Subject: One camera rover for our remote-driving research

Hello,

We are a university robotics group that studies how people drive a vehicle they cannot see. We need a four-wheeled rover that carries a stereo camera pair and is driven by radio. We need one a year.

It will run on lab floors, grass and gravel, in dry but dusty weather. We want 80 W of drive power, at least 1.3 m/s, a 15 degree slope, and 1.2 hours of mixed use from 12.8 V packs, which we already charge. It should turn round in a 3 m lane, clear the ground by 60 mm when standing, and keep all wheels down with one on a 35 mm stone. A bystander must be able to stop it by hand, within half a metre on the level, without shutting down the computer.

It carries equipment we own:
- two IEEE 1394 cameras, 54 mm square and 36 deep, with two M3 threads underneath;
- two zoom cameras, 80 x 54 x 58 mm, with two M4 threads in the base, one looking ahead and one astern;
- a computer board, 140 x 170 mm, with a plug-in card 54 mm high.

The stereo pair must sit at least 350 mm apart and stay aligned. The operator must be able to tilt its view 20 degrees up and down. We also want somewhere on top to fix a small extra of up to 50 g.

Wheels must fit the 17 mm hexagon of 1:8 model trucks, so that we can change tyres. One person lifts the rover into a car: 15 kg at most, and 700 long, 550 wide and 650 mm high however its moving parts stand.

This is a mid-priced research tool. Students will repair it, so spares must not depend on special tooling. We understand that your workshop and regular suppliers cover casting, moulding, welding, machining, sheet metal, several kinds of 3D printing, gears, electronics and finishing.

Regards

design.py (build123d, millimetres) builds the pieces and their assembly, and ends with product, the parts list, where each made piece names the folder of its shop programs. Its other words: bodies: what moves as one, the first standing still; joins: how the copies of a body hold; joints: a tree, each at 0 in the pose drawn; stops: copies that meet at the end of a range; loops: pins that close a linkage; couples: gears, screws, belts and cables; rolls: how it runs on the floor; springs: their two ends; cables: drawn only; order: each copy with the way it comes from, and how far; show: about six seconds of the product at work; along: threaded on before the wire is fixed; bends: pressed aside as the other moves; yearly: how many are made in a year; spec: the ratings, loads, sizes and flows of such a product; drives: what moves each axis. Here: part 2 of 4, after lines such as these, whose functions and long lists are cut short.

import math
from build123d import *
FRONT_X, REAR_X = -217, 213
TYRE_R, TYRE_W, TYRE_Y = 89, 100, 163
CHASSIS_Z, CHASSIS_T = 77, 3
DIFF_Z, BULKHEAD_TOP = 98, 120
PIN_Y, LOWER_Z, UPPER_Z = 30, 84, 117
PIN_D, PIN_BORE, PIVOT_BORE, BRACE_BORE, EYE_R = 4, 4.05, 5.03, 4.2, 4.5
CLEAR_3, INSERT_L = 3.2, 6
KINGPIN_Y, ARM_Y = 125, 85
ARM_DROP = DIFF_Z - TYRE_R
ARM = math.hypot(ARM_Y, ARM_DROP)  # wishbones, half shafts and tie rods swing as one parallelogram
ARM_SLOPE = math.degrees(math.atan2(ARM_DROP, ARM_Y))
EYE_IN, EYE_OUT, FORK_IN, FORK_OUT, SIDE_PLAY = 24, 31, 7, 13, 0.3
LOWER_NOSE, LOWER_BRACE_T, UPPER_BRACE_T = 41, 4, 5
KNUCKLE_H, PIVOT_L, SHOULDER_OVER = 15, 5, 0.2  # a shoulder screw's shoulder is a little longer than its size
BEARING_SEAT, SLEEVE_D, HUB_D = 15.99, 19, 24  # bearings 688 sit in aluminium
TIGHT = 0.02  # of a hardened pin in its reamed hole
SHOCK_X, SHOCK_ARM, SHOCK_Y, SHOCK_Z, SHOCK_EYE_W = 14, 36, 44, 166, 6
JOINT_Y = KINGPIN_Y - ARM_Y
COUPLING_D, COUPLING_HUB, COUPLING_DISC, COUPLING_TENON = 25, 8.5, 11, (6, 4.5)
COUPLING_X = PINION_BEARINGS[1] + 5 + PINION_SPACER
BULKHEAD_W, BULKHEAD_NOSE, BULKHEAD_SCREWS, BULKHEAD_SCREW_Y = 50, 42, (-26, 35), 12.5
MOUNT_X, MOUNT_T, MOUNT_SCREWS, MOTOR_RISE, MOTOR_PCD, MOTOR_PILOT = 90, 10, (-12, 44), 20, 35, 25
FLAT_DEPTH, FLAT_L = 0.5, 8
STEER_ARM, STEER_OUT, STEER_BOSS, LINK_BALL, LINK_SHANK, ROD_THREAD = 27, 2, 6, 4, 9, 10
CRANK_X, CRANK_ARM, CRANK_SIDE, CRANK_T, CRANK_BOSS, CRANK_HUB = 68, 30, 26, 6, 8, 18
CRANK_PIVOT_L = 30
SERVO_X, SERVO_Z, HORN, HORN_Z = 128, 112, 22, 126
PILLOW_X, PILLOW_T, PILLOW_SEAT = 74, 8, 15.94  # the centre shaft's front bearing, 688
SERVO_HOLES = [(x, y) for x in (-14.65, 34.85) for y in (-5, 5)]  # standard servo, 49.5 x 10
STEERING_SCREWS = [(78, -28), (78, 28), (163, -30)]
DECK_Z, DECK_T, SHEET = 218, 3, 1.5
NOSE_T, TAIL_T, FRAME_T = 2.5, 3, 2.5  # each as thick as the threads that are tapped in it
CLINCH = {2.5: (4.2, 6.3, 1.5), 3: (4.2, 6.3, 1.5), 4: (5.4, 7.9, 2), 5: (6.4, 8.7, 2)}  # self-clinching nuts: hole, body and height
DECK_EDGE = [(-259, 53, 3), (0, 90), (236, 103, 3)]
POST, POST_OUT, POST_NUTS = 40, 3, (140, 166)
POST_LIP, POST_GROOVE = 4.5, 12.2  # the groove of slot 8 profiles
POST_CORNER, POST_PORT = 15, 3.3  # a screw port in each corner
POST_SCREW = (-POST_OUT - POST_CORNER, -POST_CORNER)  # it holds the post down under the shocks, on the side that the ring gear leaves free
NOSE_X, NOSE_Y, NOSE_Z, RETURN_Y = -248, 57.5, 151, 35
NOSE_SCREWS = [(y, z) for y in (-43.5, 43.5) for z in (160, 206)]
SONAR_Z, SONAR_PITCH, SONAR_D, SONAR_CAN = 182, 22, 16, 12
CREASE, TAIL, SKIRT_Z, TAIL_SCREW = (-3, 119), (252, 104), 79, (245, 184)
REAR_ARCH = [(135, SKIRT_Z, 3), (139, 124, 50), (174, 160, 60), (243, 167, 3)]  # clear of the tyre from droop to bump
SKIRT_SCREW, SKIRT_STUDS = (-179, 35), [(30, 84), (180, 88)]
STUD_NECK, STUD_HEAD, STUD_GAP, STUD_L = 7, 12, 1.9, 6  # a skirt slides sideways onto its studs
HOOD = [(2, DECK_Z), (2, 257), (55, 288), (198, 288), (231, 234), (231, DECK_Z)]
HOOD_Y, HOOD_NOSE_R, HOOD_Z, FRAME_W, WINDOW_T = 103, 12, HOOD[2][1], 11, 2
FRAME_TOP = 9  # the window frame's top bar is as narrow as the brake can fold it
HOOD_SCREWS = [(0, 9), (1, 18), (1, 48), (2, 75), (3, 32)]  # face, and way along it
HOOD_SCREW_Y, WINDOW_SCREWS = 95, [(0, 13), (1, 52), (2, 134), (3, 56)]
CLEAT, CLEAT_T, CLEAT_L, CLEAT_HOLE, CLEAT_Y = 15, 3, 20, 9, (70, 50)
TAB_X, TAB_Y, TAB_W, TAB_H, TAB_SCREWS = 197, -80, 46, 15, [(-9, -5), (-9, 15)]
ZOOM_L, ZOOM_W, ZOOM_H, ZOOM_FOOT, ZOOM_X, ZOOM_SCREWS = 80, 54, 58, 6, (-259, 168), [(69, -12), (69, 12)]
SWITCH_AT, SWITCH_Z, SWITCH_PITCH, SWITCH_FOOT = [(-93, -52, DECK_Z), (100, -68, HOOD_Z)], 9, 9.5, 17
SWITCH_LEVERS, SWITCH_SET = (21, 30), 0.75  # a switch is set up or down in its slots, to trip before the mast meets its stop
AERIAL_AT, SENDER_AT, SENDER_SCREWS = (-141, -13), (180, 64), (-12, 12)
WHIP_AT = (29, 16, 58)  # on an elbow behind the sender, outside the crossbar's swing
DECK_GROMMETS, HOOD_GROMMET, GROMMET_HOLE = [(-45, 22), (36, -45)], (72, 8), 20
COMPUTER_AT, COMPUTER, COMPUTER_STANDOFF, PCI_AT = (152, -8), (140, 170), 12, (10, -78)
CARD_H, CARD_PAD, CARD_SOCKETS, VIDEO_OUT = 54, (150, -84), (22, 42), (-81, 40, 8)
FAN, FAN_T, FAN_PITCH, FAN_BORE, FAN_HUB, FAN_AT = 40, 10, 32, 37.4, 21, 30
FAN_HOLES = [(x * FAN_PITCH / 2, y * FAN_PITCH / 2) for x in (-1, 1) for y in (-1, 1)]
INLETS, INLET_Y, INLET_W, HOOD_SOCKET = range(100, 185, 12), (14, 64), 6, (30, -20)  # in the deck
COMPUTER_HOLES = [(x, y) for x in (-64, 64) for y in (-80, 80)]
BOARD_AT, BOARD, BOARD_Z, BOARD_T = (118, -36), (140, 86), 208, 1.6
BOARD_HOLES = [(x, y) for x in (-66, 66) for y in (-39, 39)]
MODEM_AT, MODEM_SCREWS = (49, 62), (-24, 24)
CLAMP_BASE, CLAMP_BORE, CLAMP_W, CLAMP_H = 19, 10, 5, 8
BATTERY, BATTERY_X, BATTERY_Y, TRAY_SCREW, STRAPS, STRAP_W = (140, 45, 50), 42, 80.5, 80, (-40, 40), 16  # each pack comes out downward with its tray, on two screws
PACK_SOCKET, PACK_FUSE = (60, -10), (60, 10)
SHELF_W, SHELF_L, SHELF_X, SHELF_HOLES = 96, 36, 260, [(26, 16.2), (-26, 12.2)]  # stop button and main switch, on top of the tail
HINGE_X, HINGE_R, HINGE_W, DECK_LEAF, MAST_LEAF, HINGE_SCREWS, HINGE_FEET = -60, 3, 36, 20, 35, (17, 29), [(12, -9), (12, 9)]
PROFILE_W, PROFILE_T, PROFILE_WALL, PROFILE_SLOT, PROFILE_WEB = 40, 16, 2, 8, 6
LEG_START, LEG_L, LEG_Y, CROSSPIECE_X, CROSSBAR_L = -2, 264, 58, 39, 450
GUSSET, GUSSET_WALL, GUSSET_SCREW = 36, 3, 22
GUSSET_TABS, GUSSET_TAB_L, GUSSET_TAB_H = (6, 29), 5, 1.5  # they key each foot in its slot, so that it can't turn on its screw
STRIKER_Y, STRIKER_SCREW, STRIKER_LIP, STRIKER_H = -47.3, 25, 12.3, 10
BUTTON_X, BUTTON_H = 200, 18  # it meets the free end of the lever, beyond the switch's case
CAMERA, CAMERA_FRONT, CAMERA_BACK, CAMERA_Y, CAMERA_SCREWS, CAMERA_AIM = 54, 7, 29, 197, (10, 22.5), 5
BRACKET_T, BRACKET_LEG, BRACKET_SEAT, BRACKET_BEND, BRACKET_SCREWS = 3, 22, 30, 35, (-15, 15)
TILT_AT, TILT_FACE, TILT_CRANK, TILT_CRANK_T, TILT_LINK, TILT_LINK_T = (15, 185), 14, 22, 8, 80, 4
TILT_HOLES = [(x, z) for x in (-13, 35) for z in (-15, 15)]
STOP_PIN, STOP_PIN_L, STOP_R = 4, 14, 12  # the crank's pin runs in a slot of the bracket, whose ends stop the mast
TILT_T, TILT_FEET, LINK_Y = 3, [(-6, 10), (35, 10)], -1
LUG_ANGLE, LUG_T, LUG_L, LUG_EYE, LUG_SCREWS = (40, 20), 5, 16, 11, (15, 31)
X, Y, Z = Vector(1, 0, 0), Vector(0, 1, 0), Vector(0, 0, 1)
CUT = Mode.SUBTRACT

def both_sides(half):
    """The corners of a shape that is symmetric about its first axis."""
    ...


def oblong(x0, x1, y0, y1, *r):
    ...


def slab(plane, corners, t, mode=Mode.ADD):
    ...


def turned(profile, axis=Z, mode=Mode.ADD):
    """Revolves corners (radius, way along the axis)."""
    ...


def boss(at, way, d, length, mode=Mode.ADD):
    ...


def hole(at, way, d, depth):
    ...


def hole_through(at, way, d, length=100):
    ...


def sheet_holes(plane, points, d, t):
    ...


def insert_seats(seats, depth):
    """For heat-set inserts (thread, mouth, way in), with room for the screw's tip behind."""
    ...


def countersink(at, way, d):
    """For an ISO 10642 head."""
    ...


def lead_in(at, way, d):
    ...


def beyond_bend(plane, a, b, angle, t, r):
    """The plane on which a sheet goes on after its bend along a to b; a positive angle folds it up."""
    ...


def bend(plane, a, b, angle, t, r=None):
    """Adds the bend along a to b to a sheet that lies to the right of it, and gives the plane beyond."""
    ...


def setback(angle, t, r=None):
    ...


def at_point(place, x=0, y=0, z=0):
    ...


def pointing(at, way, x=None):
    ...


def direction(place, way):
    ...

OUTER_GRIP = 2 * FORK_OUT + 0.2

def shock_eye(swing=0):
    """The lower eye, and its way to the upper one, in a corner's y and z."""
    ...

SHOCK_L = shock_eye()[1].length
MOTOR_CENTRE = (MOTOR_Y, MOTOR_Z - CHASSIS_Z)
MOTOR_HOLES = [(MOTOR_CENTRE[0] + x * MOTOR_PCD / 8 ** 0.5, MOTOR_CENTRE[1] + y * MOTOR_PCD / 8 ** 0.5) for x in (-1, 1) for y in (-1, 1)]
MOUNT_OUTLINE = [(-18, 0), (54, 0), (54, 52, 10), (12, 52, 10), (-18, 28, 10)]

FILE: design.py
def make_motor_mount():
    with BuildPart() as mount:
        slab(Plane.XY, MOUNT_OUTLINE, MOUNT_T)
        hole(MOTOR_CENTRE, Z, MOTOR_PILOT + 0.05, MOUNT_T)
        hole((0, DIFF_Z - CHASSIS_Z), Z, 14, MOUNT_T)
        hole((0, DIFF_Z - CHASSIS_Z, MOUNT_T), -Z, BEARING_SEAT, 5)
        lead_in((0, DIFF_Z - CHASSIS_Z, MOUNT_T), -Z, BEARING_SEAT)
        lead_in(MOTOR_CENTRE, Z, MOTOR_PILOT + 0.05)
        for x, y in MOTOR_HOLES:
            hole((x, y), Z, 4.5, MOUNT_T)
            countersink((x, y, MOUNT_T), -Z, 4)
        for x in MOUNT_SCREWS:
            hole((x, 0, MOUNT_T / 2), Y, 4, 10)
    return mount.part


def make_drive_motor():
    with BuildPart() as motor:
        turned([(4.05, -10), (4.05, 2), (MOTOR_PILOT / 2, 2), (MOTOR_PILOT / 2, 0), (21, 0), (21, -40), (22.5, -40), (22.5, -106, 2), (16, -106), (16, -136), (15, -136), (15, -152, 2), (0, -152), (0, -10)])  # the brake, and the encoder behind it
        with PolarLocations(MOTOR_PCD / 2, 4, start_angle=45):
            Hole(2, 8)
        with Locations((0, 19, -109), (0, -19, -109)):
            Box(4.8, 0.8, 6)  # the brushes' tags
    return motor.part


def make_motor_shaft(length):
    with BuildPart() as shaft:
        turned([(0, -9.9), (4, -9.9), (4, length - 0.5), (3.5, length), (0, length)])
        with Locations((4, 0, length)):
            Box(2 * FLAT_DEPTH, 8, 24, mode=CUT)
    return shaft.part


# Steering

TIE_OUT = Vector(STEER_ARM, KINGPIN_Y + STEER_OUT, TYRE_R + STEER_BOSS + LINK_BALL)
TIE_IN = Vector(CRANK_X - CRANK_ARM, TIE_OUT.Y - ARM_Y, TIE_OUT.Z + ARM_DROP)  # a tie rod swings as the wishbones do, so a bump doesn't steer
CRANK_Y, CRANK_Z = TIE_IN.Y, TIE_IN.Z - LINK_BALL - CRANK_BOSS
CRANK_POST, PEDESTAL = HORN_Z - 2 * LINK_BALL - CRANK_Z, CRANK_Z - SIDE_PLAY - CHASSIS_Z
PIVOT_SEAT = PEDESTAL + CRANK_HUB + 2 * SIDE_PLAY - CRANK_PIVOT_L - SHOULDER_OVER - INSERT_L
IDLER_SEATS = [(3, (end * CRANK_ARM, 0, CRANK_BOSS), -Z) for end in (-1, 1)]
CRANK_SEATS = [*IDLER_SEATS, (3, (0, -CRANK_SIDE, CRANK_POST), -Z)]
TIE_ROD, SERVO_ROD = 2 * (CRANK_Y - LINK_SHANK), SERVO_X - CRANK_X - 2 * LINK_SHANK


def steering_lever(seats):
    """The front arm takes a tie rod, and the rear one the rod that joins both levers."""
    slab(Plane.XY, both_sides([(-CRANK_ARM - 4.5, 4.5, 3.5), (0, 8, 20), (CRANK_ARM + 4.5, 4.5, 3.5)]), CRANK_T)
    boss((0, 0, 0), Z, 12, CRANK_HUB)
    for _, (x, y, z), _ in seats:
        boss((x, y, 0), Z, 8, z)
    insert_seats(seats, CRANK_BOSS)
    hole_through((0, 0, 0), Z, PIVOT_BORE)


def make_bellcrank():
    with BuildPart() as crank:
        slab(Plane.XY, [(-8, 0), (-5, -CRANK_SIDE - 5, 4), (5, -CRANK_SIDE - 5, 4), (8, 0)], CRANK_T)
        slab(Plane.YZ.offset(-2.5), [(0, 0), (-CRANK_SIDE, 0), (-CRANK_SIDE, CRANK_HUB), (0, CRANK_HUB - 2)], 5)
        steering_lever(CRANK_SEATS)
    return crank.part


def make_idler_arm():
    with BuildPart() as arm:
        steering_lever(IDLER_SEATS)
    return arm.part


SERVO_Y, SERVO_LEAD = HORN - CRANK_Y - CRANK_SIDE, SERVO_Z - 20
STEERING_SEATS = [*[(4, (x, y, 0), Z) for x, y in STEERING_SCREWS], *[(4, (CRANK_X, side * CRANK_Y, PIVOT_SEAT), Z) for side in (-1, 1)],
                  *[(3, (SERVO_X + x, SERVO_Y + y, SERVO_Z - CHASSIS_Z), -Z) for x, y in SERVO_HOLES]]


def make_steering_mount():
    with BuildPart() as mount:
        beam, shaft = STEERING_SCREWS[0][0], DIFF_Z - CHASSIS_Z
        slab(Plane.XY, [(beam, -14), (SERVO_X + 41, -23, 5), (SERVO_X + 41, SERVO_Y - 10), (SERVO_X - 20, SERVO_Y - 10), (beam, -CRANK_Y)], 3)
        slab(Plane.XY, both_sides([(beam - 5, 24), (CRANK_X - 5, CRANK_Y - 4), (CRANK_X + 2, CRANK_Y + 6), (beam + 6, CRANK_Y - 2, 5)]), 14)
        for side in (1, -1):
            boss((CRANK_X, side * CRANK_Y, 0), Z, 14, PEDESTAL)
        slab(Plane.YZ.offset(PILLOW_X), [(-12, 0), (12, 0), (12, shaft + 12, 11), (-12, shaft + 12, 11)], PILLOW_T)
        slab(Plane.YZ.offset(PILLOW_X), oblong(-12, 12, 8, shaft), -2, CUT)
        for x0, x1 in ((-19.5, -10.5), (30.7, 39.7)):
            slab(Plane.XY, oblong(SERVO_X + x0, SERVO_X + x1, SERVO_Y - 9.5, SERVO_Y + 9.5, 1), SERVO_Z - CHASSIS_Z)
        boss(STEERING_SCREWS[2], Z, 10, 13)
        slab(Plane.YZ.offset(SERVO_X + 30), oblong(SERVO_Y - 5, SERVO_Y + 5, SERVO_LEAD - CHASSIS_Z - 5, SERVO_LEAD - CHASSIS_Z + 5, 2), 10, CUT)  # the servo's lead
        hole((PILLOW_X, 0, shaft), X, PILLOW_SEAT, 5)
        lead_in((PILLOW_X, 0, shaft), X, PILLOW_SEAT)
        hole((PILLOW_X, 0, shaft), X, 13.5, PILLOW_T + 2)
        insert_seats(STEERING_SEATS, 10)
        for side in (1, -1):
            hole((CRANK_X, side * CRANK_Y, 0), Z, 7, PIVOT_SEAT)
            hole((CRANK_X, side * CRANK_Y, PIVOT_SEAT + INSERT_L), Z, PIVOT_BORE, PEDESTAL)
    return mount.part


def make_servo_case():
    with BuildPart() as case:
        slab(Plane.XY.offset(-26.7), oblong(-10.1, 30.3, -10, 10, 1.5), 36.7)
        slab(Plane.XY, oblong(-17.15, 37.35, -9.5, 9.5, 1), 2.5)
        boss((0, 0, 10), Z, 13, 1.6)
        sheet_holes(Plane.XY, SERVO_HOLES, 3.4, 2.5)
        hole((0, 0, 5), Z, 6, 7)
    return case.part


def make_servo_output():
    with BuildPart() as output:
        boss((0, 0, 5.05), Z, 5.9, 10.35)  # 25 tooth spline
        hole((0, 0, 15.4), -Z, 3, 6)
    return output.part


def make_servo_saver():
    with BuildPart() as saver:
        turned([(2.95, 0), (8, 0), (8, 1), (8.6, 1), (8.6, 6), (8, 6), (8, 7), (1.6, 7), (1.6, 3.4), (2.95, 3.4)])
        slab(Plane.XY.offset(HORN_Z - SERVO_Z - 12), [(6, 5), (4, HORN + 4, 3.8), (-4, HORN + 4, 3.8), (-6, 5)], 5)
        hole_through((0, HORN, 0), Z, 3)
    return saver.part


def make_link_ball():
    with BuildPart() as ball:
        Sphere(3.4)
        Cylinder(2.1, 2 * LINK_BALL)
        Hole(1.525)
    return ball.part


def make_link_end():
    with BuildPart() as end:
        Cylinder(5.2, 3.4)
        turned([(0, 4), (1.6, 4), (3.3, LINK_SHANK - 0.5), (3.3, LINK_SHANK + 9), (0, LINK_SHANK + 9)], X)
        Sphere(3.43, mode=CUT)
        hole((LINK_SHANK - 1, 0, 0), X, 4, 10)
    return end.part


def make_tie_rod(length):
    with BuildPart() as rod:
        boss((0, 0, 0), X, 4, length)
        chamfer(rod.edges().filter_by(GeomType.CIRCLE), 0.5)
    return rod.part


# Chassis and body

AXLES = [Pos(FRONT_X, 0, 0), Pos(REAR_X, 0, 0) * Rot(0, 0, 180)]  # x points inboard; the turned axle puts its ring gear on the other side, so both drive one way
BULKHEAD_HOLES = [*[at_point(axle, *point) for point in ((BULKHEAD_SCREWS[0], BULKHEAD_SCREW_Y), POST_SCREW) for axle in AXLES],
                  *[at_point(axle, BULKHEAD_SCREWS[1], side * BULKHEAD_SCREW_Y) for axle in AXLES for side in (1, -1)]]
TRAY_HOLES = [(BATTERY_X + end * TRAY_SCREW, side * BATTERY_Y) for side in (-1, 1) for end in (-1, 1)]
CHASSIS_HOLES = [*[(p.X, p.Y) for p in BULKHEAD_HOLES], *[(MOUNT_X + MOUNT_T / 2, y) for y in MOUNT_SCREWS], *[(FRONT_X + x, y) for x, y in STEERING_SCREWS]]
TRAY_W = BATTERY[1] + 2 * SHEET + 0.5


def make_chassis_plate():
    with BuildPart() as plate:
        under, wide, waist = Plane.XY.offset(-CHASSIS_T), BATTERY_Y + 12, BATTERY_Y - TRAY_W / 2 - 2
        front, back = (BATTERY_X + end * (BATTERY[0] / 2 + 3) for end in (-1, 1))
        bay = [(front - 15, wide, 5), (front, wide, 2), (front, waist, 2), (back, waist, 2), (back, wide, 2), (back + 15, wide, 5)]  # for a battery
        slab(under, both_sides([(FRONT_X - 48, 32, 3), (-162, 32, 20), (-126, 61, 15), (-62, 64, 20), *bay, (137, 50, 10), (165, 32, 20), (REAR_X + 48, 32, 3)]), CHASSIS_T)
        for x, y in CHASSIS_HOLES:
            hole((x, y, 0), -Z, 4.5, CHASSIS_T)
            countersink((x, y, -CHASSIS_T), Z, 4)
        sheet_holes(under, TRAY_HOLES, CLINCH[4][0], CHASSIS_T)
    return plate.part


def make_battery_tray():
    with BuildPart() as tray:
        length, half, ear = BATTERY[0] / 2 - 3, TRAY_W / 2 - 2 * SHEET, 8
        slab(Plane.XY, oblong(-length - 2, length + 2, -half, half), SHEET)
        slab(Plane.XY, oblong(-TRAY_SCREW - ear, TRAY_SCREW + ear, -ear, ear, 3), SHEET)
        sheet_holes(Plane.XY, [(-TRAY_SCREW, 0), (TRAY_SCREW, 0)], 4.5, SHEET)
        for side in (1, -1):
            wall = bend(Plane.XY, (-side * length, side * half), (side * length, side * half), 90, SHEET)
            slab(wall, [(0, 0), (2 * length, 0), (2 * length, 15, 4), (0, 15, 4)], SHEET)
            for y0, y1 in ((half - 2, ear + 2), (-ear - 2, 2 - half)):
                stop = bend(Plane.XY, (side * (length + 2), side * y0), (side * (length + 2), side * y1), 90, SHEET)
                slab(stop, [(0, 0), (y0 - y1, 0), (y0 - y1, 10, 2), (0, 10, 2)], SHEET)
    return tray.part


def make_battery():
    with BuildPart() as pack:
        length, width, height = BATTERY
        slab(Plane.YZ.offset(-length / 2), oblong(-width / 2, width / 2, 0, height, 4), length)
        fillet(pack.faces().filter_by(Axis.X).edges(), 2)
        with Locations((*PACK_SOCKET, height + 4)):
            Box(8, 16, 8)  # XT60 socket
        with Locations((*PACK_FUSE, height + 6)):
            Box(8, 18, 12)  # mini blade fuse, under its cap
    return pack.part


def make_battery_strap():
    with BuildPart() as strap:
        half, low, high, side = TRAY_W / 2, 0, SHEET + BATTERY[2], Plane.YZ.offset(-STRAP_W / 2)
        slab(side, oblong(-half - 1, half + 1, low - 1, high + 1, 1), STRAP_W)
        slab(side, oblong(-half, half, low, high), STRAP_W, CUT)
    return strap.part


def quarters(corners):
    return [(*tuple(Vector(c[0], c[1]).rotate(Axis.Z, 90 * k))[:2], *c[2:]) for k in range(4) for c in corners]


POST_LIP_AT, POST_FLOOR_AT = POST / 2 - POST_LIP, POST / 2 - POST_GROOVE
POST_SECTION = quarters([(20, -4), (POST_LIP_AT, -4), (POST_LIP_AT, -9.5), (12.3, -9.5), (POST_FLOOR_AT, -5), (POST_FLOOR_AT, 5), (12.3, 9.5), (POST_LIP_AT, 9.5), (POST_LIP_AT, 4), (20, 4), (20, 20, 3)])
POST_PORTS = quarters([(POST_CORNER, POST_CORNER)])
POST_L, POST_CORE, POST_THREAD = DECK_Z - DECK_T - BULKHEAD_TOP, 6.8, 16


def make_deck_post():
    with BuildPart() as post:
        slab(Plane.XY, POST_SECTION, POST_L)
        sheet_holes(Plane.XY, POST_PORTS, POST_PORT, POST_L)
        hole((0, 0, 0), Z, POST_CORE, POST_L)
        hole((0, 0, POST_L), -Z, 8, POST_THREAD)
        hole((-POST_CORNER, -POST_CORNER, 0), Z, 4, POST_THREAD)
    return post.part


def mirrored(points):
    return [(x, side * y) for x, y in points for side in (-1, 1)]


def moved(at, points):
    return [(at[0] + x, at[1] + y) for x, y in points]


POSTS = [(FRONT_X - POST_OUT, 0), (REAR_X + POST_OUT, 0)]
CLEATS = [Pos(x, side * y, DECK_Z) * Rot(0, 0, turn) for x, y, turn in zip((HOOD[0][0] + SHEET, HOOD[-1][0] - SHEET), CLEAT_Y, (0, 180)) for side in (-1, 1)]
ZOOMS = [Pos(ZOOM_X[0], 0, DECK_Z + ZOOM_FOOT), Pos(ZOOM_X[1], 0, HOOD_Z) * Rot(0, 0, 180)]
HINGE_HOLES = mirrored(moved((HINGE_X, LEG_Y), HINGE_FEET))
TILT_SCREWS = moved((TILT_AT[0], TILT_FACE), TILT_FEET)
STANDOFFS = [*moved(COMPUTER_AT, COMPUTER_HOLES), *moved(BOARD_AT, BOARD_HOLES)]
DECK_THREADS = [*[tuple(at_point(c, CLEAT_HOLE))[:2] for c in CLEATS], *[(MODEM_AT[0] + x, MODEM_AT[1]) for x in MODEM_SCREWS], (SWITCH_AT[0][0], SWITCH_AT[0][1] + SWITCH_FOOT)]


def make_deck():
    with BuildPart() as deck:
        under = Plane.XY.offset(-DECK_T)
        slab(under, both_sides(DECK_EDGE), DECK_T)
        slab(under, oblong(-34, -4, LINK_Y - PIVOT_L - 2, LINK_Y + 2, 2), DECK_T, CUT)  # the tilt link's way
        sheet_holes(under, POSTS, 8.5, DECK_T)
        sheet_holes(under, mirrored([SKIRT_SCREW]), 5.5, DECK_T)
        sheet_holes(under, HINGE_HOLES, 3.4, DECK_T)
        sheet_holes(under, [*mirrored(SKIRT_STUDS), *TILT_SCREWS, *moved((ZOOM_X[0], 0), ZOOM_SCREWS)], 4.5, DECK_T)
        sheet_holes(under, STANDOFFS, 4.2, DECK_T)
        sheet_holes(under, DECK_THREADS, 3, DECK_T)
        sheet_holes(under, DECK_GROMMETS, GROMMET_HOLE, DECK_T)
        sheet_holes(under, [HOOD_SOCKET], 16.2, DECK_T)
        for x in INLETS:
            slab(under, oblong(x - INLET_W / 2, x + INLET_W / 2, *INLET_Y, INLET_W / 2), DECK_T, CUT)
    return deck.part


def wall_plane(a, b):
    """An upright face from a to b in plan: x runs along it, y is the height, and z points inward on the right side."""
    along = (Vector(*b) - Vector(*a)).normalized()
    return Plane(Vector(*a), along, along.cross(Z))


FRONT_WALL, REAR_WALL = wall_plane((NOSE_X, NOSE_Y), CREASE), wall_plane(CREASE, TAIL)
NOSE_ANGLE, CREASE_ANGLE, TAIL_ANGLE = FRONT_WALL.x_dir.get_angle(Y), FRONT_WALL.x_dir.get_angle(REAR_WALL.x_dir), REAR_WALL.x_dir.get_angle(X)


def on_wall(wall, corners):
    """Corners (x, z) of the side view, on a wall."""
    return [((c[0] - wall.origin.X) / wall.x_dir.X, *c[1:]) for c in corners]


def skirt():
    """The right skirt: two walls with a crease between them, a return at the nose and two flanges under the deck."""
    top, r = DECK_Z - DECK_T - 2 * SHEET - 1, SHEET + 1
    start, end, crease = setback(NOSE_ANGLE, SHEET, r), on_wall(FRONT_WALL, [CREASE])[0][0] - setback(CREASE_ANGLE, SHEET, r), setback(CREASE_ANGLE, SHEET, r)
    arch = [(-206, NOSE_Z - 1, 12), (-172, 177, 38), (-122, 158, 38), (-122, SKIRT_Z, 5)]
    slab(FRONT_WALL, [(start, top), (start, NOSE_Z), *on_wall(FRONT_WALL, arch), (end, SKIRT_Z), (end, top)], SHEET)
    tail = on_wall(REAR_WALL, [*REAR_ARCH, (TAIL[0], 180, 3), (DECK_EDGE[-1][0], top)])
    slab(REAR_WALL, [(crease, top), (crease, SKIRT_Z), *tail], SHEET)
    sheet_holes(REAR_WALL, on_wall(REAR_WALL, [TAIL_SCREW]), 3.4, SHEET)
    bend(FRONT_WALL, (end, top), (end, SKIRT_Z), CREASE_ANGLE, SHEET, r)
    nose = bend(FRONT_WALL, (start, NOSE_Z), (start, top), NOSE_ANGLE, SHEET, r)
    slab(nose, oblong(0, top - NOSE_Z, 0, NOSE_Y - RETURN_Y - start), SHEET)
    slab(nose, oblong(top - NOSE_Z, DECK_Z - DECK_T - 0.5 - NOSE_Z, 2, NOSE_Y - RETURN_Y - start), SHEET)
    for y, z in NOSE_SCREWS[2:]:
        hole((NOSE_X, y, z), X, 2.9, SHEET)
    edges = [[(-236, 44), (-200, 26, 5), (-160, 26, 5), (-90, 74, 5), (-12, 78)], [(4, 76), (44, 76, 5), (52, 82, 5), (160, 82, 5), (168, 80, 5), (232, 80)]]
    for wall, a, b, edge in zip((FRONT_WALL, REAR_WALL), (start + 1, crease + 0.2), (end - 0.2, tail[-1][0] - 1), edges):
        flange = bend(wall, (a, top), (b, top), 90, SHEET, r)
        inner = [(*tuple(flange.to_local_coords(Vector(c[0], c[1], DECK_Z)))[:2], *c[2:]) for c in reversed(edge)]
        slab(flange, [(0, 0), (b - a, 0), *inner], SHEET)
    hole((*SKIRT_SCREW, DECK_Z - DECK_T), -Z, CLINCH[5][0], SHEET)
    for x, y in SKIRT_STUDS:
        half = STUD_NECK / 2 + 0.2
        slab(Plane.XY.offset(DECK_Z), oblong(x - half, x + half, y - 20, y + half + 0.5, half), -2 * DECK_T, CUT)


def make_left_skirt():
    with BuildPart() as panel:
        skirt()
        mirror(about=Plane.XZ, mode=Mode.REPLACE)
    return panel.part


def make_right_skirt():
    with BuildPart() as panel:
        skirt()
    return panel.part


def make_skirt_stud():
    with BuildPart() as stud:
        neck, head = STUD_NECK / 2, STUD_HEAD / 2
        turned([(2, 0), (neck, 0), (neck, STUD_GAP), (head - 0.5, STUD_GAP), (head, STUD_GAP + 0.5), (head, STUD_L), (2, STUD_L)])
    return stud.part


def make_nose_panel():
    with BuildPart() as panel:
        slab(Plane.YZ, oblong(-50, 50, NOSE_Z, DECK_Z - DECK_T - 0.5, 1), NOSE_T)
        sheet_holes(Plane.YZ, NOSE_SCREWS, 2.5, NOSE_T)
        sheet_holes(Plane.YZ, [(0, SONAR_Z + side * SONAR_PITCH / 2) for side in (1, -1)], SONAR_D + 0.3, NOSE_T)
    return panel.part


TAIL_X = POSTS[1][0] + POST / 2
TAIL_HOLE = REAR_WALL.from_local_coords(on_wall(REAR_WALL, [TAIL_SCREW])[0])
TAIL_NUT_Z = 196


def make_tail_panel():
    with BuildPart() as panel:
        face, low, high, wide, angle = Plane.YZ.offset(TAIL_X), 177, DECK_Z - 2 * TAIL_T, 13, 90 + TAIL_ANGLE
        inside = REAR_WALL.from_local_coords((0, 0, SHEET))
        half = inside.Y - (TAIL_X - inside.X) * math.tan(math.radians(TAIL_ANGLE)) - setback(angle, TAIL_T)
        slab(face, oblong(-half, half, low, high), TAIL_T)
        sheet_holes(face, [(0, TAIL_NUT_Z)], 4.5, TAIL_T)
        shelf = bend(face, (-SHELF_W / 2, high), (SHELF_W / 2, high), 90, TAIL_T)
        slab(shelf, [(0, 0), (SHELF_W, 0), (SHELF_W, SHELF_L, 10), (0, SHELF_L, 10)], TAIL_T)
        for y, d in SHELF_HOLES:
            hole((SHELF_X, y, DECK_Z), -Z, d, TAIL_T)
        for side in (1, -1):
            ear = bend(face, *[(side * half, z) for z in (low + wide, low)[::side]], angle, TAIL_T)
            slab(ear, [(0, 0), (wide, 0), (wide, 8, 4), (0, 8, 4)], TAIL_T)
            hole_through((TAIL_HOLE.X, side * TAIL_HOLE.Y, TAIL_HOLE.Z), Vector(REAR_WALL.z_dir.X, side * REAR_WALL.z_dir.Y), 3, 10)
    return panel.part


# Hood

HOOD_WAYS = [(Vector(b[0], 0, b[1]) - Vector(a[0], 0, a[1])).normalized() for a, b in zip(HOOD, HOOD[1:])]
HOOD_FACES = [Plane(Vector(corner[0], 0, corner[1]), way, Y.cross(way)) for corner, way in zip(HOOD, HOOD_WAYS)]  # x along the profile, z inward
HOOD_LENGTHS = [math.dist(a, b) for a, b in zip(HOOD, HOOD[1:])]
HOOD_ANGLES = [a.get_angle(b) for a, b in zip(HOOD_WAYS, HOOD_WAYS[1:])]
HOOD_RADII = [HOOD_NOSE_R, 3, 3, 3]
HOOD_SETBACKS = [0, *[setback(angle, SHEET, r) for angle, r in zip(HOOD_ANGLES, HOOD_RADII)], 0]
HOOD_THREADS = [(SWITCH_AT[1][0], SWITCH_AT[1][1] + SWITCH_FOOT, 3), *[(TAB_X + x, TAB_Y + y, 2.5) for x, y in TAB_SCREWS]]


def on_hood(face, along, y, depth=0):
    return HOOD_FACES[face].from_local_coords((along, 0, depth)) + Y * y

def hood_inset(depth):
    """The hood's corners, so far inside its skin."""
    insets = [0, *[depth * math.tan(math.radians(a) / 2) for a in HOOD_ANGLES]]
    points = [on_hood(k, inset, 0, depth) for k, inset in enumerate(insets)] + [on_hood(4, HOOD_LENGTHS[4], 0, depth)]
    return [(p.X, p.Z) for p in points]


WINDOW_HOLES = [on_hood(face, along, 0, SHEET + 7.5) for face, along in WINDOW_SCREWS]


def make_hood():
    with BuildPart() as hood:
        for k, face in enumerate(HOOD_FACES):
            end = HOOD_LENGTHS[k] - HOOD_SETBACKS[k + 1]
            slab(face, oblong(HOOD_SETBACKS[k], end, -HOOD_Y, HOOD_Y), SHEET)
            if k < len(HOOD_ANGLES):
                bend(face, (end, HOOD_Y), (end, -HOOD_Y), HOOD_ANGLES[k], SHEET, HOOD_RADII[k])
        for face, along in HOOD_SCREWS:
            sheet_holes(HOOD_FACES[face], mirrored([(along, HOOD_SCREW_Y)]), 2.9, SHEET)
        for cleat in CLEATS:
            hole(at_point(cleat, 0, 0, CLEAT_HOLE), direction(cleat, -X), 2.9, SHEET)
        roof = Plane.XY.offset(HOOD_Z - SHEET)
        sheet_holes(roof, [HOOD_GROMMET], GROMMET_HOLE, SHEET)
        sheet_holes(roof, [tuple(at_point(ZOOMS[1], *p))[:2] for p in ZOOM_SCREWS], 4.5, SHEET)
        sheet_holes(roof, [(SENDER_AT[0], SENDER_AT[1] + y) for y in SENDER_SCREWS], 3.4, SHEET)
        for x, y, d in HOOD_THREADS:
            sheet_holes(roof, [(x, y)], CLINCH[d][0], SHEET)
        sheet_holes(HOOD_FACES[3], moved((FAN_AT, 0), FAN_HOLES), 3.4, SHEET)
        for y in range(-15, 16, 6):
            half = round(math.sqrt((FAN_BORE / 2) ** 2 - y * y))
            slab(HOOD_FACES[3], oblong(FAN_AT - half, FAN_AT + half, y - 2, y + 2, 2), SHEET, CUT)  # the fan's grille
    return hood.part


def window_frame():
    """The left frame: a flat rim behind the window, with a flange under each face of the hood but the short upright one at the rear."""
    t, depth = FRAME_T, SHEET + 2 * FRAME_T
    plane, outer, inner = Plane((0, -HOOD_Y + t, 0), X, -Y), hood_inset(depth), hood_inset(SHEET + FRAME_W)
    outer[1], inner[1] = (*outer[1], HOOD_NOSE_R - 2 * t), (*inner[1], 5)
    (x0, z0), (x1, z1), top = inner[2], inner[3], HOOD_Z - SHEET - FRAME_TOP
    inner[2:4] = [(x0, z0), (x0 + 7, top), (x1 - 8, top), (x1 - 8, z1), (x1, z1)]  # a narrow bar along the roof, and a gusset for the rear screw
    slab(plane, [*outer, *reversed(inner)], t)
    for k, (start, end) in enumerate([(0.5, 9.5), (9.5, 3), (3, 4.5), (4.5, 3)]):
        a, b = on_hood(k, start, 0, depth), on_hood(k, HOOD_LENGTHS[k] - end, 0, depth)
        flange = bend(plane, (a.X, a.Z), (b.X, b.Z), -90, t)
        slab(flange, [(0, 0), ((b - a).length, 0), ((b - a).length, 8, 2), (0, 8, 2)], t)
    for face, along in HOOD_SCREWS:
        hole(on_hood(face, along, -HOOD_SCREW_Y), HOOD_FACES[face].z_dir, 2.5, SHEET + t + 0.1)
    for point in WINDOW_HOLES:
        hole(point - Y * HOOD_Y, Y, 2.5, t)


def make_left_frame():
    with BuildPart() as frame:
        window_frame()
    return frame.part


def make_right_frame():
    with BuildPart() as frame:
        window_frame()
        mirror(about=Plane.XZ, mode=Mode.REPLACE)
    return frame.part


def make_window():
    with BuildPart() as window:
        slab(Plane.XZ, [(*corner, r + SHEET) for corner, r in zip(HOOD, [0, *HOOD_RADII, 0])], WINDOW_T)
        sheet_holes(Plane.XZ, [(p.X, p.Z) for p in WINDOW_HOLES], 2.9, WINDOW_T)
    return window.part


def make_fan_frame():
    with BuildPart() as frame:
        slab(Plane.XY, oblong(-FAN / 2, FAN / 2, -FAN / 2, FAN / 2, 3), FAN_T)
        sheet_holes(Plane.XY, FAN_HOLES, 3.5, FAN_T)
        hole((0, 0, 0), Z, FAN_BORE, FAN_T)
        boss((0, 0, 0), Z, FAN_HUB, 2)
        boss((0, 0, 2), Z, 3, 5)
        with Locations((0, 0, 1)), PolarLocations((FAN_HUB + FAN_BORE) / 4, 3):
            Box((FAN_BORE - FAN_HUB) / 2 + 1, 3, 2)  # struts
    return frame.part


def make_fan_rotor():
    with BuildPart() as rotor:
        boss((0, 0, 2.1), Z, FAN_HUB, FAN_T - 2.6)
        with Locations((0, 0, 6)), PolarLocations(14, 7):
            Box(7.6, 8.5, 0.8, rotation=(40, 0, 0))
        hole((0, 0, 2.1), Z, 3.05, 5)
    return rotor.part


def make_hood_socket():
    with BuildPart() as socket:
        turned([(0, -12), (6, -12), (6, -9), (8, -9), (8, 0), (9.5, 0), (9.5, 2), (8, 2), (8, 8), (6.3, 8), (6.3, 2), (0, 2)])  # GX16
    return socket.part


def make_hood_plug():
    with BuildPart() as plug:
        turned([(0, 2.5), (6.2, 2.5), (6.2, 8), (8, 8), (8, 3), (9.3, 3), (9.3, 12), (7.5, 12), (7.5, 24), (5.5, 28), (5.5, 32), (0, 32)])
    return plug.part


def make_hood_cleat():
    with BuildPart() as cleat:
        slab(Plane.XZ.offset(-CLEAT_L / 2), [(0, 0), (CLEAT, 0), (CLEAT, CLEAT_T), (CLEAT_T, CLEAT_T), (CLEAT_T, CLEAT), (0, CLEAT)], CLEAT_L)
        hole((0, 0, CLEAT_HOLE), X, 2.5, CLEAT_T)
        hole((CLEAT_HOLE, 0, 0), Z, 3.4, CLEAT_T)
    return cleat.part


def make_hood_tab():
    with BuildPart() as tab:
        half, high = TAB_W / 2, TAB_H - 2 * SHEET
        slab(Plane.XY, [(-2 * SHEET, -half), (-2 * SHEET, half), (-14, half, 1), (-14, -half, 1)], SHEET)
        sheet_holes(Plane.XY, TAB_SCREWS, 2.9, SHEET)
        upright = bend(Plane.XY, (-2 * SHEET, half), (-2 * SHEET, -half), 90, SHEET)
        slab(upright, [(0, 0), (TAB_W, 0), (TAB_W, high - 3), (TAB_W - 3, high), (3, high), (0, high - 3)], SHEET)
        sheet_holes(upright, [(4, 4.5), (TAB_W - 4, 4.5)], 2.5, SHEET)
    return tab.part


def make_switch_bracket():
    with BuildPart() as bracket:
        half, high = 11.5, SWITCH_Z + 4.5 - 2 * SHEET
        slab(Plane.XY, [(-half, 2 * SHEET), (half, 2 * SHEET), (half, SWITCH_FOOT + 5, 3), (-half, SWITCH_FOOT + 5, 3)], SHEET)
        sheet_holes(Plane.XY, [(0, SWITCH_FOOT)], 3.4, SHEET)
        upright = bend(Plane.XY, (half, 2 * SHEET), (-half, 2 * SHEET), 90, SHEET)
        slab(upright, [(0, 0), (2 * half, 0), (2 * half - 2.5, high, 1), (1.5, high, 1), (0, high - 5)], SHEET)
        for x in (-SWITCH_PITCH / 2, SWITCH_PITCH / 2):
            slab(Plane.XZ, oblong(x - 1.15, x + 1.15, SWITCH_Z - SWITCH_SET - 1.15, SWITCH_Z + SWITCH_SET + 1.15, 1.15), -SHEET, CUT)
    return bracket.part


def make_switch_case():
    with BuildPart() as case:
        slab(Plane.XZ, oblong(-9.9, 9.9, -2.9, 7.3, 0.4), -6.4)
        for side in (1, -1):
            hole((side * SWITCH_PITCH / 2, 0, 0), Y, 2.35, 6.4)
        with Locations(*[(x, 3.2, -4.4) for x in (-8, 0.8, 8)]):
            Box(0.5, 3.2, 3)  # solder tags
        boss((-2.5, 3.2, 7.3), Z, 2, 1.3)
    return case.part


def make_switch_lever(length):
    with BuildPart() as lever:
        with Locations(Pos(-8.6, 3.2, 7.9) * Rot(0, -11, 0)):
            Cylinder(0.6, 3.6, rotation=(90, 0, 0))
            Box(length, 3.6, 0.3, align=(Align.MIN, Align.CENTER, Align.CENTER))
    return lever.part


# Mast

def profile_section():
    """The 40 x 16 profile: a closed front, a slot in each edge and one in the back."""
    w, t, wall, slot, web = PROFILE_W / 2, PROFILE_T / 2, PROFILE_WALL, PROFILE_SLOT / 2, PROFILE_WEB
    half = [(w, t, 1), (w, slot), (w - wall, slot), (w - wall, t - wall), (web + wall, t - wall, 2), (web + wall, wall - t, 2), (w - wall, wall - t), (w - wall, -slot), (w, -slot), (w, -t, 1),
            (slot, -t), (slot, wall - t), (web, wall - t), (web, t - wall, 2)]
    return [*half, *[(-c[0], *c[1:]) for c in reversed(half)]]


def make_profile(length):
    with BuildPart() as bar:
        slab(Plane.YZ, profile_section(), length)
    return bar.part


def make_left_leg():
    with BuildPart() as leg:
        slab(Plane.YZ, profile_section(), LEG_L)
        hole((STRIKER_SCREW - LEG_START, LEG_Y + STRIKER_Y, PROFILE_T / 2), -Z, 2.3, PROFILE_WALL + 1)
    return leg.part


def make_end_cap():
    with BuildPart() as cap:
        inner = PROFILE_T / 2 - PROFILE_WALL
        slab(Plane.YZ, oblong(-PROFILE_W / 2, PROFILE_W / 2, -PROFILE_T / 2, PROFILE_T / 2, 1), 2)
        fillet(cap.faces().sort_by(Axis.X)[-1].edges(), 0.8)
        slab(Plane.YZ, oblong(-PROFILE_WEB - 0.03, PROFILE_WEB + 0.03, -inner - 0.03, inner + 0.03, 2), -6)  # its peg
    return cap.part


def make_gusset():
    with BuildPart() as gusset:
        slab(Plane.XY.offset(-PROFILE_T / 2), [(0, 0), (GUSSET, 0), (GUSSET, GUSSET_WALL), (GUSSET_WALL, GUSSET), (0, GUSSET)], PROFILE_T)
        slab(Plane.XY.offset(2 - PROFILE_T / 2), oblong(GUSSET_WALL, GUSSET + 5, GUSSET_WALL, GUSSET + 5, 2), PROFILE_T - 4, CUT)
        hole((GUSSET_SCREW, 0, 0), Y, 4.5, GUSSET_WALL)
        hole((0, GUSSET_SCREW, 0), X, 4.5, GUSSET_WALL)
        half = PROFILE_SLOT / 2 - 0.1
        tab = both_sides([(0, half), (0.5 - GUSSET_TAB_H, half), (-GUSSET_TAB_H, half - 0.5)])
        for start in GUSSET_TABS:
            slab(Plane.YZ.offset(start), tab, GUSSET_TAB_L)
            slab(Plane.XZ.offset(-start - GUSSET_TAB_L), tab, GUSSET_TAB_L)
    return gusset.part


def make_deck_leaf():
    with BuildPart() as leaf:
        slab(Plane.XY.offset(-HINGE_R), oblong(0, DECK_LEAF, -HINGE_W / 2, HINGE_W / 2), HINGE_R)
        boss((0, -HINGE_W / 2, 0), Y, 2 * HINGE_R, HINGE_W)
        hole_through((0, 0, 0), Y, 2 * HINGE_R + 0.4, HINGE_W / 3 + 0.2)
        hole_through((0, 0, 0), Y, 3.05)
        sheet_holes(Plane.XY.offset(-HINGE_R), HINGE_FEET, 3, HINGE_R)
    return leaf.part


def make_mast_leaf():
    with BuildPart() as leaf:
        slab(Plane.XY, oblong(0, MAST_LEAF, -HINGE_W / 2, HINGE_W / 2), HINGE_R)
        hole_through((0, 0, 0), Y, 2 * HINGE_R + 0.4)
        boss((0, -HINGE_W / 6, 0), Y, 2 * HINGE_R, HINGE_W / 3)
        slab(Plane.XY, oblong(0, 4, -HINGE_W / 6, HINGE_W / 6), HINGE_R)
        boss((0, -HINGE_W / 2, 0), Y, 3, HINGE_W)
        for x in HINGE_SCREWS:
            hole((x, 0, 0), Z, 4.4, HINGE_R)
            countersink((x, 0, 0), Z, 4)
    return leaf.part


def make_striker():
    with BuildPart() as striker:
        root = STRIKER_LIP + 2 * SHEET
        slab(Plane.XY, [(root, -6), (STRIKER_SCREW + 8, -6, 1), (STRIKER_SCREW + 8, 5, 1), (root, 5)], SHEET)
        sheet_holes(Plane.XY, [(STRIKER_SCREW, 0)], 3.4, SHEET)
        lip = bend(Plane.XY, (root, -6), (root, 5), 90, SHEET)
        slab(lip, [(0, 0), (11, 0), (11, STRIKER_H - 2 * SHEET, 1), (0, STRIKER_H - 2 * SHEET, 1)], SHEET)
    return striker.part


def make_striker_button():
    with BuildPart() as button:
        turned([(2.25, 0), (7.5, 0), (7.5, BUTTON_H - 0.5), (7, BUTTON_H), (4, BUTTON_H), (4, 3), (2.25, 3)])
    return button.part


def camera_seat():
    return beyond_bend(Plane.XY, (-CAMERA / 2, BRACKET_LEG), (CAMERA / 2, BRACKET_LEG), -BRACKET_BEND, BRACKET_T, BRACKET_T)


def make_camera_bracket():
    with BuildPart() as bracket:
        half = CAMERA / 2
        slab(Plane.XY, oblong(-half, half, 0, BRACKET_LEG), BRACKET_T)
        sheet_holes(Plane.XY, [(x, PROFILE_T / 2) for x in BRACKET_SCREWS], 4.5, BRACKET_T)
        seat = bend(Plane.XY, (-half, BRACKET_LEG), (half, BRACKET_LEG), -BRACKET_BEND, BRACKET_T)
        slab(seat, [(0, 0), (CAMERA, 0), (CAMERA, BRACKET_SEAT, 2), (0, BRACKET_SEAT, 2)], BRACKET_T)
        pivot, clamp = (BRACKET_SEAT - y for y in CAMERA_SCREWS)
        sheet_holes(seat, [(half, pivot)], 3.1, BRACKET_T)
        swing = (pivot - clamp) * math.sin(math.radians(CAMERA_AIM)) + 1.55
        slab(seat, oblong(half - swing, half + swing, clamp - 1.6, clamp + 1.6, 1.6), BRACKET_T, CUT)
    return bracket.part


def make_camera_front():
    with BuildPart() as front:
        slab(Plane.XY, oblong(-CAMERA / 2, CAMERA / 2, -CAMERA / 2, CAMERA / 2, 1), -CAMERA_FRONT)
        boss((0, 0, 0), Z, 34, 5)
        hole((0, 0, 5), -Z, 25.4, 6)  # C mount, 1 inch x 32
        for side in (1, -1):
            for y in (-14, 0, 14):
                hole((side * CAMERA / 2, y, -3.5), X * -side, 2, 2)
    return front.part


def make_camera_back():
    with BuildPart() as back:
        slab(Plane.XY.offset(-CAMERA_FRONT), oblong(-CAMERA / 2, CAMERA / 2, -CAMERA / 2, CAMERA / 2, 1.5), -CAMERA_BACK)
        for z in CAMERA_SCREWS:
            hole((0, CAMERA / 2, -z), -Y, 3, 7)
        for side in (1, -1):
            for y in (-11, 11):
                hole((side * CAMERA / 2, y, 6 - CAMERA_FRONT - CAMERA_BACK), X * -side, 2, 2)
        slab(Plane.XY.offset(-CAMERA_FRONT - CAMERA_BACK), oblong(-7, 7, -4, 14, 2), -12)  # angled IEEE 1394 plug
    return back.part


def make_lens():
    with BuildPart() as lens:
        turned([(0, -4), (12.7, -4), (12.7, 0), (15, 0), (15, 5), (16.5, 5), (16.5, 11), (15.5, 11), (15.5, 14), (17, 14), (17, 23), (16, 23), (16, 27), (19.5, 31), (19.5, 38), (18, 38), (14, 33), (0, 33)])
        with Locations((0, 0, 18.5)), PolarLocations(17.2, 24):
            Box(1.2, 1.6, 7, mode=CUT)  # the focus ring's grip
    return lens.part


def make_lens_glass(r):
    with BuildPart() as glass:
        turned([(0, 0), (r, 0), (r, 0.6), (r / 3, 2.4, 2 * r), (0, 2.4)])
    return glass.part


def make_lens_cap():
    with BuildPart() as cap:
        turned([(0, 38), (19.46, 38), (19.46, 34), (20.7, 34), (20.7, 39.5, 0.8), (0, 39.5)])
    return cap.part


def make_tilt_bracket():
    with BuildPart() as bracket:
        t, top = TILT_T, DECK_Z - DECK_T - TILT_AT[1]
        slab(Plane.XZ, [(-20, top - 2 * t), (-20, -22, 5), (42, -22, 5), (42, top - 2 * t)], t)
        sheet_holes(Plane.XZ, TILT_HOLES, 4.5, t)
        sheet_holes(Plane.XZ, [(0, 0)], 13.5, t)
        with BuildSketch(Plane.XZ) as slot:
            Circle(STOP_R + STOP_PIN / 2 + 0.3)
            Circle(STOP_R - STOP_PIN / 2 - 0.3, mode=CUT)
            for angle, side in zip(TILT_ENDS, (-1, 1)):
                with Locations(Rot(0, 0, angle) * Pos(0, side * (STOP_PIN / 2 + 20))):
                    Rectangle(40, 40, mode=CUT)
        extrude(slot.sketch, amount=t, mode=CUT)
        flange = bend(Plane.XZ, (-20, top - 2 * t), (42, top - 2 * t), -90, t)
        slab(flange, [(0, 0), (62, 0), (62, 19, 4), (0, 19, 4)], t)
        for x, y in TILT_FEET:
            hole((x, y, top), -Z, CLINCH[4][0], t)
    return bracket.part


def make_tilt_motor():
    with BuildPart() as motor:
        slab(Plane.XZ, oblong(-18, 40, -20, 20, 4), -33)
        boss((0, 0, 0), -Y, 13, 1)
        boss((40, 16.5, 0), X, 31.5, 52)
        boss((92, 16.5, 0), X, 20, 9)  # Hall encoder
        with Locations((95, 16.5, 12), (95, 16.5, -12)):
            Box(6, 2.8, 0.5)  # the brushes' tags
        hole((0, -1, 0), Y, 8.1, 11)
        for x, z in TILT_HOLES:
            hole((x, 0, z), Y, 4, 6)
    return motor.part


CRANK_OUTLINE = [(-9, -9, 8.5), (9, -9, 8.5), (9, 4, 12), (5.5, TILT_CRANK + 5.5, 5), (-5.5, TILT_CRANK + 5.5, 5), (-9, 4, 12)]


def make_tilt_crank():
    with BuildPart() as crank:
        slab(Plane.XY, CRANK_OUTLINE, TILT_CRANK_T)
        hole((0, 0, 0), Z, 8.02, TILT_CRANK_T)
        hole((0, TILT_CRANK, 0), Z, 4, TILT_CRANK_T)
        hole((0, STOP_R, 0), Z, STOP_PIN - TIGHT, TILT_CRANK_T)
        hole((0, 0, TILT_CRANK_T / 2), -Y, 4, 10)
    return crank.part


def make_tilt_link():
    with BuildPart() as link:
        slab(Plane.XY, oblong(-5.5, TILT_LINK + 5.5, -5.5, 5.5, 5.5), TILT_LINK_T)
        sheet_holes(Plane.XY, [(0, 0), (TILT_LINK, 0)], 5.03, TILT_LINK_T)
    return link.part


def make_mast_lug():
    with BuildPart() as lug:
        foot, high = LUG_ANGLE
        slab(Plane.YZ.offset(-LUG_L / 2), [(0, 0), (foot, 0), (foot, LUG_T), (LUG_T, LUG_T), (LUG_T, high), (0, high)], LUG_L)
        hole((0, 0, LUG_EYE), Y, 4, LUG_T)
        for y in LUG_SCREWS:
            hole((0, y, 0), Z, 4.5, LUG_T)
    return lug.part


# Cameras and electronics

ZOOM_AXIS = ZOOM_H / 2 - 2


def make_zoom_case():
    with BuildPart() as case:
        slab(Plane.YZ, oblong(-ZOOM_W / 2, ZOOM_W / 2, 0, ZOOM_H, 7), ZOOM_L - 2)
        fillet(case.edges().group_by(Axis.X)[0], 2)
        slab(Plane.YZ.offset(5), oblong(-ZOOM_W, ZOOM_W, -5, ZOOM_H + 5), 0.4, CUT)  # the bezel's seam
        slab(Plane.YZ.offset(5), oblong(0.4 - ZOOM_W / 2, ZOOM_W / 2 - 0.4, 0.4, ZOOM_H - 0.4, 6.6), 0.4)
        add(Solid.make_cone(24.5, 23, 3, Plane((0, 0, ZOOM_AXIS), z_dir=-X)))
        hole((-3, 0, ZOOM_AXIS), X, 39, 10)
        for x, y in ZOOM_SCREWS:
            hole((x, y, 0), Z, 4, 10)
    return case.part


def make_zoom_lens():
    with BuildPart() as lens:
        turned([(0, 0), (19.5, 0), (19.5, 9), (17.5, 9), (17.5, 7), (15, 6), (15, 4), (0, 4)])
    return lens.part


def make_zoom_back():
    with BuildPart() as back:
        slab(Plane.YZ.offset(ZOOM_L - 2), oblong(-ZOOM_W / 2, ZOOM_W / 2, 0, ZOOM_H, 7), 2)
        boss((ZOOM_L, -12, 40), X, 10, 16)  # BNC plug
        boss((ZOOM_L, -12, 22), X, 8, 12)  # supply and RS-485
    return back.part


def make_camera_foot():
    with BuildPart() as foot:
        slab(Plane.XY, oblong(14, ZOOM_L - 4, -19, 19, 4), -ZOOM_FOOT)
        sheet_holes(Plane.XY.offset(-ZOOM_FOOT), ZOOM_SCREWS, 4.5, ZOOM_FOOT)
        sheet_holes(Plane.XY.offset(-ZOOM_FOOT), [(POSTS[0][0] - ZOOM_X[0], 0)], 16, ZOOM_FOOT)
    return foot.part


def make_sonar():
    with BuildPart() as sonar:
        slab(Plane.YZ, oblong(-10, 10, -21.5, 21.5, 1), BOARD_T)
        for side in (1, -1):
            boss((0, 0, side * SONAR_PITCH / 2), -X, SONAR_D, SONAR_CAN)
            hole((-SONAR_CAN, 0, side * SONAR_PITCH / 2), X, SONAR_D - 2.5, 3)
    return sonar.part


def make_foam_pad(length, width, squeezed):
    with BuildPart() as pad:
        slab(Plane.XY, oblong(-length / 2, length / 2, -width / 2, width / 2), squeezed)
    return pad.part


def make_aerial():
    with BuildPart() as aerial:
        turned([(22, 0), (31, 0), (31, 8, 1.5), (22, 8, 1.5)])
        slab(Plane((0, 0, 0), X, -Y).rotated((0, 0, -48)).offset(27), [(-6, 0), (6, 0), (12.5, 52, 3), (1, 53, 3)], 4.5)
    return aerial.part


def make_cable_tie():
    with BuildPart() as tie:
        slab(Plane.XZ.offset(-1.75), oblong(-7.5, 7.5, -10.5, 10.5, 7.4), 3.5)
        slab(Plane.XZ.offset(-1.75), oblong(-6.5, 6.5, -9.5, 9.5, 6.4), 3.5, CUT)
        slab(Plane.XZ.offset(-3), oblong(-3, 3, 9.5, 14, 0.5), 6)
    return tie.part


def make_harness_clamp():
    with BuildPart() as clamp:  # its ratchet strap is pulled tight round the leads; drawn at its widest
        slab(Plane.XY, oblong(-CLAMP_BASE / 2, CLAMP_BASE / 2, -CLAMP_BASE / 2, CLAMP_BASE / 2, 2), 2)
        boss((-CLAMP_W / 2, 0, CLAMP_H), X, CLAMP_BORE + 2.4, CLAMP_W)
        slab(Plane.YZ.offset(-CLAMP_W / 2), oblong(-3, CLAMP_BORE / 2 + 3, 2, CLAMP_H), CLAMP_W)
        hole_through((0, 0, CLAMP_H), X, CLAMP_BORE)
    return clamp.part


def make_video_sender():
    with BuildPart() as sender:
        slab(Plane.XY, oblong(-18, 18, -20, 20, 1.5), 55)
        x, y, z = WHIP_AT
        boss((18, y, z - 10), X, 6, x - 18)
        boss((x, y, z - 14), Z, 7, 14)
        for y in SENDER_SCREWS:
            hole((0, y, 0), Z, 3, 7)
    return sender.part


def make_whip():
    with BuildPart() as whip:
        turned([(0, 0), (2, 0), (1.3, 50), (0, 50)])
    return whip.part


def make_computer_board():
    with BuildPart() as board:
        slab(Plane.XY, oblong(-COMPUTER[0] / 2, COMPUTER[0] / 2, -COMPUTER[1] / 2, COMPUTER[1] / 2, 1), BOARD_T)
        sheet_holes(Plane.XY, COMPUTER_HOLES, 3.4, BOARD_T)
    return board.part


def make_computer_parts():
    with BuildPart() as parts:
        slab(Plane.XY, oblong(-72, -50, -34, 70), 14)  # serial, network and USB sockets
        boss(VIDEO_OUT, X, 8.3, 9)  # RCA
        slab(Plane.XY, oblong(-50, 50, -40, 70), 1.5)
        slab(Plane.XY, oblong(40, 46, -40, 70), 28)  # memory
        slab(Plane.XY, oblong(-40, 5, 56, 66), 26)  # supply converter
        slab(Plane.XY, oblong(10, 34, 56, 64), 24)  # flash disk
        slab(Plane.XY, oblong(-35, 25, -25, 35), 6)
        with Locations((-5, 5, 16)), GridLocations(0, 6.4, 1, 10):
            Box(60, 1.6, 20)  # heat sink
        slab(Plane.XY.offset(26), oblong(-25, 15, -15, 25, 3), FAN_T)  # the processor's own fan
        hole((-5, 5, 28), Z, FAN_BORE, FAN_T)
        boss((-5, 5, 26), Z, FAN_HUB, FAN_T)
    return parts.part


def make_pci_slot():
    with BuildPart() as slot:
        slab(Plane.XY, oblong(-41, 41, -4.5, 4.5), 15)
        slab(Plane.XY.offset(7), oblong(-39, 39, -0.78, 0.78), 8, CUT)
        with Locations((0, -4.5, 1.5)), GridLocations(3.8, 0, 20, 1):
            Box(1.2, 1, 3, mode=CUT)
    return slot.part


def make_pci_card():
    with BuildPart() as card:
        slab(Plane.XZ.offset(-0.8), [(-38.8, 7), (38.8, 7), (38.8, 42), (31, CARD_H), (-78, CARD_H), (-78, 13), (-43, 13), (-43, 15.2), (-38.8, 15.2)], BOARD_T)
        for x0, x1, z0, z1, high in [(-2, 14, 24, 42, 2), (-42, -14, 40, 52, 6), (-70, -52, 29, 36, 6), (-70, -52, 39, 46, 6), (20, 31, 38, 50, 5), (-34, -24, 20, 30, 1.5), (-20, -8, 22, 28, 1.5), (20, 30, 20, 30, 1.5)]:
            slab(Plane.XZ.offset(0.8), oblong(x0, x1, z0, z1), high)
        for z in CARD_SOCKETS:
            slab(Plane.XZ.offset(-0.8), oblong(-70, -56, z - 7, z + 7), -14)
            boss((-70, 9, z), -X, 9.6, 12)  # BNC socket
    return card.part


def make_audio_socket():
    with BuildPart() as socket:
        slab(Plane.XY, oblong(0, 14, -5.5, 5.5), 11)
        boss((0, 0, 6), -X, 8, 3)
        hole((-3, 0, 6), X, 3.6, 14)  # 3.5 mm jack
    return socket.part


def make_modem():
    with BuildPart() as modem:
        slab(Plane.XY, oblong(-19, 19, -14, 14, 2), 16)
        slab(Plane.XY, oblong(MODEM_SCREWS[0] - 4, MODEM_SCREWS[1] + 4, -5, 5, 3), 2)
        sheet_holes(Plane.XY, [(x, 0) for x in MODEM_SCREWS], 3.4, 2)
    return modem.part


def make_controller_board():
    with BuildPart() as board:
        slab(Plane.XY, oblong(-BOARD[0] / 2, BOARD[0] / 2, -BOARD[1] / 2, BOARD[1] / 2), BOARD_T)
        sheet_holes(Plane.XY, BOARD_HOLES, 3.2, BOARD_T)
    return board.part


def make_stop_button():
    with BuildPart() as button:
        turned([(0, -32), (7.5, -32), (7.5, -12), (8, -12), (8, 0), (11, 0), (11, 6), (7, 6), (7, 10), (15, 10), (15, 19, 5), (0, 19)])
    return button.part


def make_main_switch():
    with BuildPart() as switch:
        turned([(0, -TAIL_T), (6, -TAIL_T), (6, 8), (2, 8), (2.8, 24, 2), (0, 24)])
        slab(Plane.XY.offset(-TAIL_T), oblong(-16, 16, -10, 10, 1), -22)
    return switch.part


# Places

CORNER_NAMES, AXLE_NAMES, INBOARD = ["front left", "front right", "rear right", "rear left"], ["front", "rear"], [-1, 1, -1, 1]
CORNERS = [axle * Rot(0, 0, turn) for axle in AXLES for turn in (180, 0)]  # y points outward
DIFF_TURNS, RIM_TURNS, TYRE_TURNS = (5, 35), (60, 0, 0, 60), (-6, 1, 0, 4)
OUTWARD = Rot(-90, 0, 0)


def rolled(k, y, z):
    """On corner k's drive line: z points outward, x along the pins of its universal joints."""
    return CORNERS[k] * Pos(0, y, z) * Rot(0, INBOARD[k] * DIFF_TURNS[k // 2], 0) * OUTWARD


def along(places, *ways):
    return [place * Pos(0, 0, way) for place in places for way in ways]


def under(screws, grip):
    """Slot nuts, so far under the heads of their screws."""
    return along(screws, -grip)


def upward(points, z):
    return [Pos(p[0], p[1], z) for p in points]


def downward(points, z):
    return [Pos(p[0], p[1], z) * Rot(180, 0, 0) for p in points]


BULKHEADS = [axle * Pos(0, 0, DIFF_Z) for axle in AXLES]
DIFFS = [bulkhead * Rot(0, turn, 0) * OUTWARD for bulkhead, turn in zip(BULKHEADS, DIFF_TURNS)]
PINIONS = [bulkhead * pointing((0, 0, 0), X, Y) for bulkhead in BULKHEADS]
COUPLINGS = [pinion * place for pinion in PINIONS for place in (Pos(0, 0, COUPLING_X), pointing((0, 0, COUPLING_X + 2 * COUPLING_HUB + COUPLING_DISC), -Z, Y))]
PLANETS = [diff * pointing((0, 0, 0), way, Z.cross(way)) for diff in DIFFS for way in (X, Y, -X, -Y)]
CUPS, STUBS = [rolled(k, 0, DIFF_Z) for k in range(4)], [rolled(k, KINGPIN_Y, TYRE_R) for k in range(4)]
INNER_JOINTS = along(CUPS, JOINT_Y)
SHAFT_WAYS = [(stub.position - joint.position).normalized() for joint, stub in zip(INNER_JOINTS, STUBS)]
HALF_SHAFTS = [pointing(joint.position, way, way.cross(direction(joint, X))) for joint, way in zip(INNER_JOINTS, SHAFT_WAYS)]
BARRELS = [pointing(end.position, direction(shaft, X), direction(end, X)) for shaft, *ends in zip(HALF_SHAFTS, INNER_JOINTS, STUBS) for end in ends]
LOWER_ARMS, UPPER_ARMS = ([corner * Pos(0, PIN_Y, z) * Rot(-ARM_SLOPE, 0, 0) for corner in CORNERS] for z in (LOWER_Z, UPPER_Z))
CARRIERS = [corner * Pos(0, KINGPIN_Y, TYRE_R) for corner in CORNERS]
KNUCKLES = [CARRIERS[0] * Rot(0, 180, 0), CARRIERS[1]]
LOWER_PINS = [arm * pointing(X * -way * (LOWER_NOSE + LOWER_BRACE_T), X * way, Y * -1) for arm, way in zip(LOWER_ARMS, INBOARD)]
UPPER_PINS = [arm * pointing(X * -way * (EYE_OUT + SIDE_PLAY + UPPER_BRACE_T), X * way, Y * -1) for arm, way in zip(UPPER_ARMS, INBOARD)]
OUTER_PINS = [arm * pointing((-OUTER_GRIP / 2, ARM, 0), X, Z * way) for pair in zip(LOWER_ARMS, UPPER_ARMS) for arm, way in zip(pair, (1, -1))]
SHOCK_TOPS = [corner * pointing((-way * SHOCK_X, SHOCK_Y, SHOCK_Z), shock_eye()[1], X) for corner, way in zip(CORNERS, INBOARD)]
SHOCK_FEET = along(SHOCK_TOPS, -SHOCK_L)
SHOCK_POSTS = [corner * pointing((way * (POST / 2 - POST_OUT), SHOCK_Y, SHOCK_Z), X * -way, -Z) for corner, way in zip(CORNERS, INBOARD)]
RIMS = [stub * Pos(0, 0, TYRE_Y - KINGPIN_Y) * Rot(0, 0, turn) for stub, turn in zip(STUBS, RIM_TURNS)]
TYRES = [Pos(rim.position) * Rot(0, turn, 0) for rim, turn in zip(RIMS, TYRE_TURNS)]
